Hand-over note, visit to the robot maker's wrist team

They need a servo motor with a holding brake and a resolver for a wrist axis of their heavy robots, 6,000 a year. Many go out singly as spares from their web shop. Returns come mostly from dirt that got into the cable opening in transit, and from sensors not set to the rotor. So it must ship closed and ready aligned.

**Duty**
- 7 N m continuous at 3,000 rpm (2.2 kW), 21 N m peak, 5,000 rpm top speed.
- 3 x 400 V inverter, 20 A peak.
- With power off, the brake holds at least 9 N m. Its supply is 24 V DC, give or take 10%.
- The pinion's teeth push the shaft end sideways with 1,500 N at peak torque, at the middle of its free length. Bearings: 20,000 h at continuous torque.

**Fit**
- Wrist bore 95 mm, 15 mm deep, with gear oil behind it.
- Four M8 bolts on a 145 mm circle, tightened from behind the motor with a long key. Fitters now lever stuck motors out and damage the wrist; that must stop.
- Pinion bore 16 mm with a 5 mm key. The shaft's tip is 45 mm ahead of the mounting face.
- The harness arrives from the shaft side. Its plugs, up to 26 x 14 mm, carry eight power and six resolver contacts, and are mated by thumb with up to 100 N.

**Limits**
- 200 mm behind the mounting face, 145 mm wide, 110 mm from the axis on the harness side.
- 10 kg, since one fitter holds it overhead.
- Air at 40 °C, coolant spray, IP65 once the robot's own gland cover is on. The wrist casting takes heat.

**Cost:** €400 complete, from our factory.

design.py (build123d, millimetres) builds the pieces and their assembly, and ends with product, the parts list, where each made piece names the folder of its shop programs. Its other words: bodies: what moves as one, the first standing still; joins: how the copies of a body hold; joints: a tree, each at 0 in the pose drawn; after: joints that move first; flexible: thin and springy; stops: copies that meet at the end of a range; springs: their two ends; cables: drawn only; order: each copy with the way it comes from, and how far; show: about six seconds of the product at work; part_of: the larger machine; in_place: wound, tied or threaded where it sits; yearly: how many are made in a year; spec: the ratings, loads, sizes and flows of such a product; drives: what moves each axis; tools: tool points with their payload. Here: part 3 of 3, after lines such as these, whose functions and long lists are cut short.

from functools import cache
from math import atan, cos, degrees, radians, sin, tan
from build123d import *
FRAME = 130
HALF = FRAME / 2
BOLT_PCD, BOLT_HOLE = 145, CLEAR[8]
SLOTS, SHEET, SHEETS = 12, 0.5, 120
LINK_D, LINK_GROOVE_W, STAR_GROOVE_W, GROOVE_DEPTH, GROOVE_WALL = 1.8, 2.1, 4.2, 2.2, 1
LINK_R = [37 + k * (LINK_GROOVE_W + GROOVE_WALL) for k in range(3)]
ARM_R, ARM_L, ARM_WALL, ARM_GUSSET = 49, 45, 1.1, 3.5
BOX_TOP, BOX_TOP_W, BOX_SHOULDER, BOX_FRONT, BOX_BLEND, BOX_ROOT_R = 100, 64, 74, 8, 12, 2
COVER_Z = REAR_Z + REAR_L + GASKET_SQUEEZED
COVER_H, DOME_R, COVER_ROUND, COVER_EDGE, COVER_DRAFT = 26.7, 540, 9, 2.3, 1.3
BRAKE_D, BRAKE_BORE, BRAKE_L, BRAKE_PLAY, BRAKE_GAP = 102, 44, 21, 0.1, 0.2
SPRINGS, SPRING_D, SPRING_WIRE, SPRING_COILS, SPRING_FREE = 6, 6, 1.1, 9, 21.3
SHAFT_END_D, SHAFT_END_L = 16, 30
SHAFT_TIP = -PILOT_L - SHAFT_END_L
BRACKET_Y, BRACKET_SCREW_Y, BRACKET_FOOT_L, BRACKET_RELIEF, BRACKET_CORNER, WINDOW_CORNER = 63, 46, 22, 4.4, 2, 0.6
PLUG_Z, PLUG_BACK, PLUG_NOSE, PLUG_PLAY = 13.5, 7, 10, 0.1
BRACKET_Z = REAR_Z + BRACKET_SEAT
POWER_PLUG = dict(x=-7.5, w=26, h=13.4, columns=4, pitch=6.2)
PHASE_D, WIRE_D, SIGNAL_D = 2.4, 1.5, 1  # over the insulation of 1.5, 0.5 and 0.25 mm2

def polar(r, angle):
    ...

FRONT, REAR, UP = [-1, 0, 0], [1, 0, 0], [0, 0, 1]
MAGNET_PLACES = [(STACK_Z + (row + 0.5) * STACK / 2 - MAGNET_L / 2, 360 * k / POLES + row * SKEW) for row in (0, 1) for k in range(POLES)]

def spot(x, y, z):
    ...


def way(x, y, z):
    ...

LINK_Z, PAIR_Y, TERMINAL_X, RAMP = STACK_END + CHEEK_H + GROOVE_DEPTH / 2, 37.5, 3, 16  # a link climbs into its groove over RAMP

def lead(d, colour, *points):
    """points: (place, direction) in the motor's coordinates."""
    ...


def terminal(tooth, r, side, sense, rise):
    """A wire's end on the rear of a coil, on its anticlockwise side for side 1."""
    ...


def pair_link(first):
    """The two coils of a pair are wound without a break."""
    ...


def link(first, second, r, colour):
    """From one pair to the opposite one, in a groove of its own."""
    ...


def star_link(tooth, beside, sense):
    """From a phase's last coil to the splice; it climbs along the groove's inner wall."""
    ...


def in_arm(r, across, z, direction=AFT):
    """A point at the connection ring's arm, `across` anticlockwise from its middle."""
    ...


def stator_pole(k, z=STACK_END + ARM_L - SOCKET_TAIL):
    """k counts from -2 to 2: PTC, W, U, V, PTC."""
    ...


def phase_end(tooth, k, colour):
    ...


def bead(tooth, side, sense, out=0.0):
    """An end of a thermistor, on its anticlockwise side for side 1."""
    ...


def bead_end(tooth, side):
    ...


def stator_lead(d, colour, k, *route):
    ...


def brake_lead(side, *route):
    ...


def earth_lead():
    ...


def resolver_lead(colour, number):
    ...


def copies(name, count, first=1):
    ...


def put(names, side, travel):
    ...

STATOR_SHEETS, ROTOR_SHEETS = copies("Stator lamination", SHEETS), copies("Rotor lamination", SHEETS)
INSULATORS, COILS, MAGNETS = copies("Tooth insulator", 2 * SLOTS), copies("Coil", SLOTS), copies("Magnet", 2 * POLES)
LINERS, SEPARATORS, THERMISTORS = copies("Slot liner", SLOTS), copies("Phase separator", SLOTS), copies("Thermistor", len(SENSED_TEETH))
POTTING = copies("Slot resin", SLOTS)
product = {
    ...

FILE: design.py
    # Supply, from the robot's cabinet through its harness to the two plugs under the cover:
    #   inverter, 3 x 400 V from a DC link of up to 700 V, 6 A, 20 A peak: power plug 8 (U), 7 (V), 3 (W), by 1.5 mm2 to the stator plug
    #   brake output, 24 V DC 0.9 A: power plug 2 (plus) and 5 (minus), by 0.5 mm2 to the brake plug; its socket is potted with the coil
    #   thermistor input, 2.5 V 2 mA: power plug 4 and 6, by 0.5 mm2 to the stator plug, and on to three PTC beads in series
    #   protective earth: power plug 1, by 1.5 mm2 to the lug on the rear housing
    #   resolver input, 7 V 10 kHz 50 mA: signal plug 1 and 4 (excitation), 2 and 5 (cosine), 3 and 6 (sine)
    # Fuses and overcurrent trip are in the cabinet. The robot's stop button cuts inverter and brake output; the springs then lock the shaft.
    # The winding's ends and links are its own wire in glass-silicone sleeving, and are potted into the connection ring with the coils.
    "cables": [
        lead(LINK_D, "red", terminal(0, 44, 1, 1, 0.3), in_arm(ARM_R, 0, LINK_Z + 10), stator_pole(0)),  # U
        phase_end(2, 1, "white"),  # V
        phase_end(11, -1, "black"),  # W
        *[pair_link(k) for k in range(0, SLOTS, 2)],
        link(1, 6, LINK_R[0], "red"), link(3, 8, LINK_R[1], "white"), link(5, 10, LINK_R[2], "black"),
        star_link(4, 1, 1), star_link(7, -1, 1), star_link(9, 0, -1),
        bead_end(11, -1),
        lead(SIGNAL_D, "blue", bead(11, 1, 1, -0.7), bead(0, 0, 1), bead(1, -1, 1)),
        lead(SIGNAL_D, "blue", bead(1, 1, 1), bead(2, -1, 1, -0.7)),
        bead_end(2, 1),
        stator_lead(WIRE_D, "blue", -2, 5.5, 65, 4),
        stator_lead(PHASE_D, "black", -1, 8.5, 45, 3),
        stator_lead(PHASE_D, "red", 0, 12, 70, 8),
        stator_lead(PHASE_D, "white", 1, 14, 52, 7),
        stator_lead(WIRE_D, "blue", 2, 16.5, 45, 6),
        brake_lead(-1, 5.5, 45, 2),
        brake_lead(1, 10, 35, 5),
        earth_lead(),
        *[resolver_lead(colour, k + 1) for k, colour in enumerate(("white", "red", "yellow", "grey", "black", "blue"))],
    ],
    "order": [
        {"group": "connections", "steps": [
            {"put": ["Connection ring-1"]},
            put("Star splice-1", FRONT, 15),
            put("Stator socket-1", REAR, 10)]},
        {"group": "stator core", "steps": [
            {"put": [STATOR_SHEETS[0]]},
            *[put(sheet, REAR, 5) for sheet in STATOR_SHEETS[1:]],
            put(LINERS, REAR, 70),
            put(INSULATORS[:SLOTS], FRONT, 15),
            put(INSULATORS[SLOTS:], REAR, 15),
            {"put": COILS, "in_place": "wound"},
            put(SEPARATORS, REAR, 75),
            put(THERMISTORS, REAR, 10),
            put("@connections", REAR, 15),
            {"put": POTTING, "in_place": "poured"}]},  # under vacuum, with a mandrel in the bore
        {"group": "front end", "steps": [
            {"put": ["Front flange-1"]},
            put(["Front bearing outer-1", "Front bearing inner-1"], REAR, 30),
            put("Bearing retainer-1", REAR, 15),
            put(copies("Retainer screw", 3), REAR, 20),
            put("Joint O-ring-1", REAR, 10)]},
        {"group": "rotor core", "steps": [
            {"put": [ROTOR_SHEETS[0]]},
            *[put(sheet, REAR, 5) for sheet in ROTOR_SHEETS[1:]]]},
        {"group": "rotor", "steps": [
            {"put": ["Shaft-1"]},
            put("Balance ring-1", REAR, 155),
            put("@rotor core", REAR, 150),
            *[put(name, way(*polar(1, a), 0), 10) for name, (_, a) in zip(MAGNETS, MAGNET_PLACES)],
            put("Balance ring-2", REAR, 95),
            {"put": ["Magnet band-1"], "in_place": "wound"},
            put("Hub key-1", UP, 30),
            put("Brake hub-1", REAR, 80),
            put("Circlip-2", REAR, 65),
            put(["Rear bearing outer-1", "Rear bearing inner-1"], REAR, 45),
            put("@front end", FRONT, 70),
            put("Circlip-1", FRONT, 45)]},
        {"group": "brake", "steps": [
            {"put": ["Brake magnet-1"]},
            put("Brake coil-1", FRONT, 20),
            put("Brake socket-1", REAR, 15),
            put(copies("Brake spring", SPRINGS), FRONT, 20),
            put("Brake armature-1", FRONT, 10),
            put(copies("Brake spacer", 3), FRONT, 15),
            put("Friction disc-1", FRONT, 10),  # centred on a mandrel until the springs clamp it
            put("Brake plate-1", FRONT, 10),
            put(copies("Plate screw", 3), FRONT, 25)]},
        {"group": "rear end", "steps": [
            {"put": ["Rear housing-1"]},
            put("Wave washer-1", FRONT, 45),
            put("Bearing O-ring-1", FRONT, 35),
            put("@brake", FRONT, 45),
            put(copies("Brake screw", 3), REAR, 40),
            put("Joint O-ring-2", FRONT, 15)]},
        {"put": ["Body-1"]},
        put("@stator core", REAR, 100),  # into the body at 170 C, its nose in the groove
        put("Dowel-1", FRONT, 10),
        put("Dowel-2", REAR, 10),
        put("@rotor", FRONT, 165),
        put(copies("Lock washer", 4), FRONT, 25),
        put(copies("Front screw", 4), FRONT, 45),
        put("@rear end", REAR, 80),  # the bearing enters its seat first; the free shaft then turns until the hub's points find the disc's gaps
        put(copies("Rear screw", 4), REAR, 60),
        put("Lead grommet-1", REAR, 30),
        put(["Resolver stator-1", "Resolver rotor-1"], REAR, 25),
        put("Resolver nut-1", REAR, 10),
        put(copies("Resolver clamp", 3), REAR, 15),
        put(copies("Clamp screw", 3), REAR, 20),
        put("Earth lug-1", REAR, 25),
        put("Earth washer-1", REAR, 25),
        put("Earth screw-1", REAR, 30),
        {"group": "plugs", "steps": [{"put": ["Plug bracket-1"]}, put(["Power plug-1", "Signal plug-1"], UP, 12)]},
        put("@plugs", REAR, 25),
        put(copies("Bracket screw", 2), REAR, 30),
        put(["Stator plug-1", "Brake plug-1"], REAR, 30),
        put("Cover gasket-1", REAR, 25),
        put("Cover-1", REAR, 25),
        put([*copies("Cover screw", 3), *copies("Box screw", 2)], REAR, 50),
        put("Entry tape-1", FRONT, 10),
        put("Shaft seal-1", FRONT, 40),
        put("Pilot O-ring-1", FRONT, 40),
    ],
    "show": [
        {"move": {"brake": BRAKE_GAP}, "seconds": 0.5},
        {"move": {"shaft": 1080}, "seconds": 2.5},
        {"move": {"shaft": -360}, "seconds": 2.5},
        {"move": {"brake": 0}, "seconds": 0.5},
    ],
    "spec": {
        "grams": 8890,
        "size": [COVER_Z + COVER_H - SHAFT_TIP, FRAME, HALF + BOX_TOP],
        "volts": 400,
        "watts": 2200,
        "mates": [["Front flange-1", f"PCD {BOLT_PCD}"]],
        "work": [{"drive": "brake", "by": "motor", "out": "brake", "travel": BRAKE_GAP, "newtons": 0, "rated": 520}],
        "loads": [{"joint": "shaft", "newton_metres": 21},
                  {"on": "Shaft-1", "newtons": 1500, "way": [0, 0, -1], "at": spot(0, 0, SHAFT_TIP + SHAFT_END_L / 2)},  # the pinion's tooth force at peak torque
                  {"on": "Power plug-1", "newtons": 100, "way": [0, 0, -1], "at": spot(POWER_PLUG["x"], BRACKET_Y + PLUG_NOSE, BRACKET_Z + PLUG_Z)}],  # a thumb mates the harness
    },
}
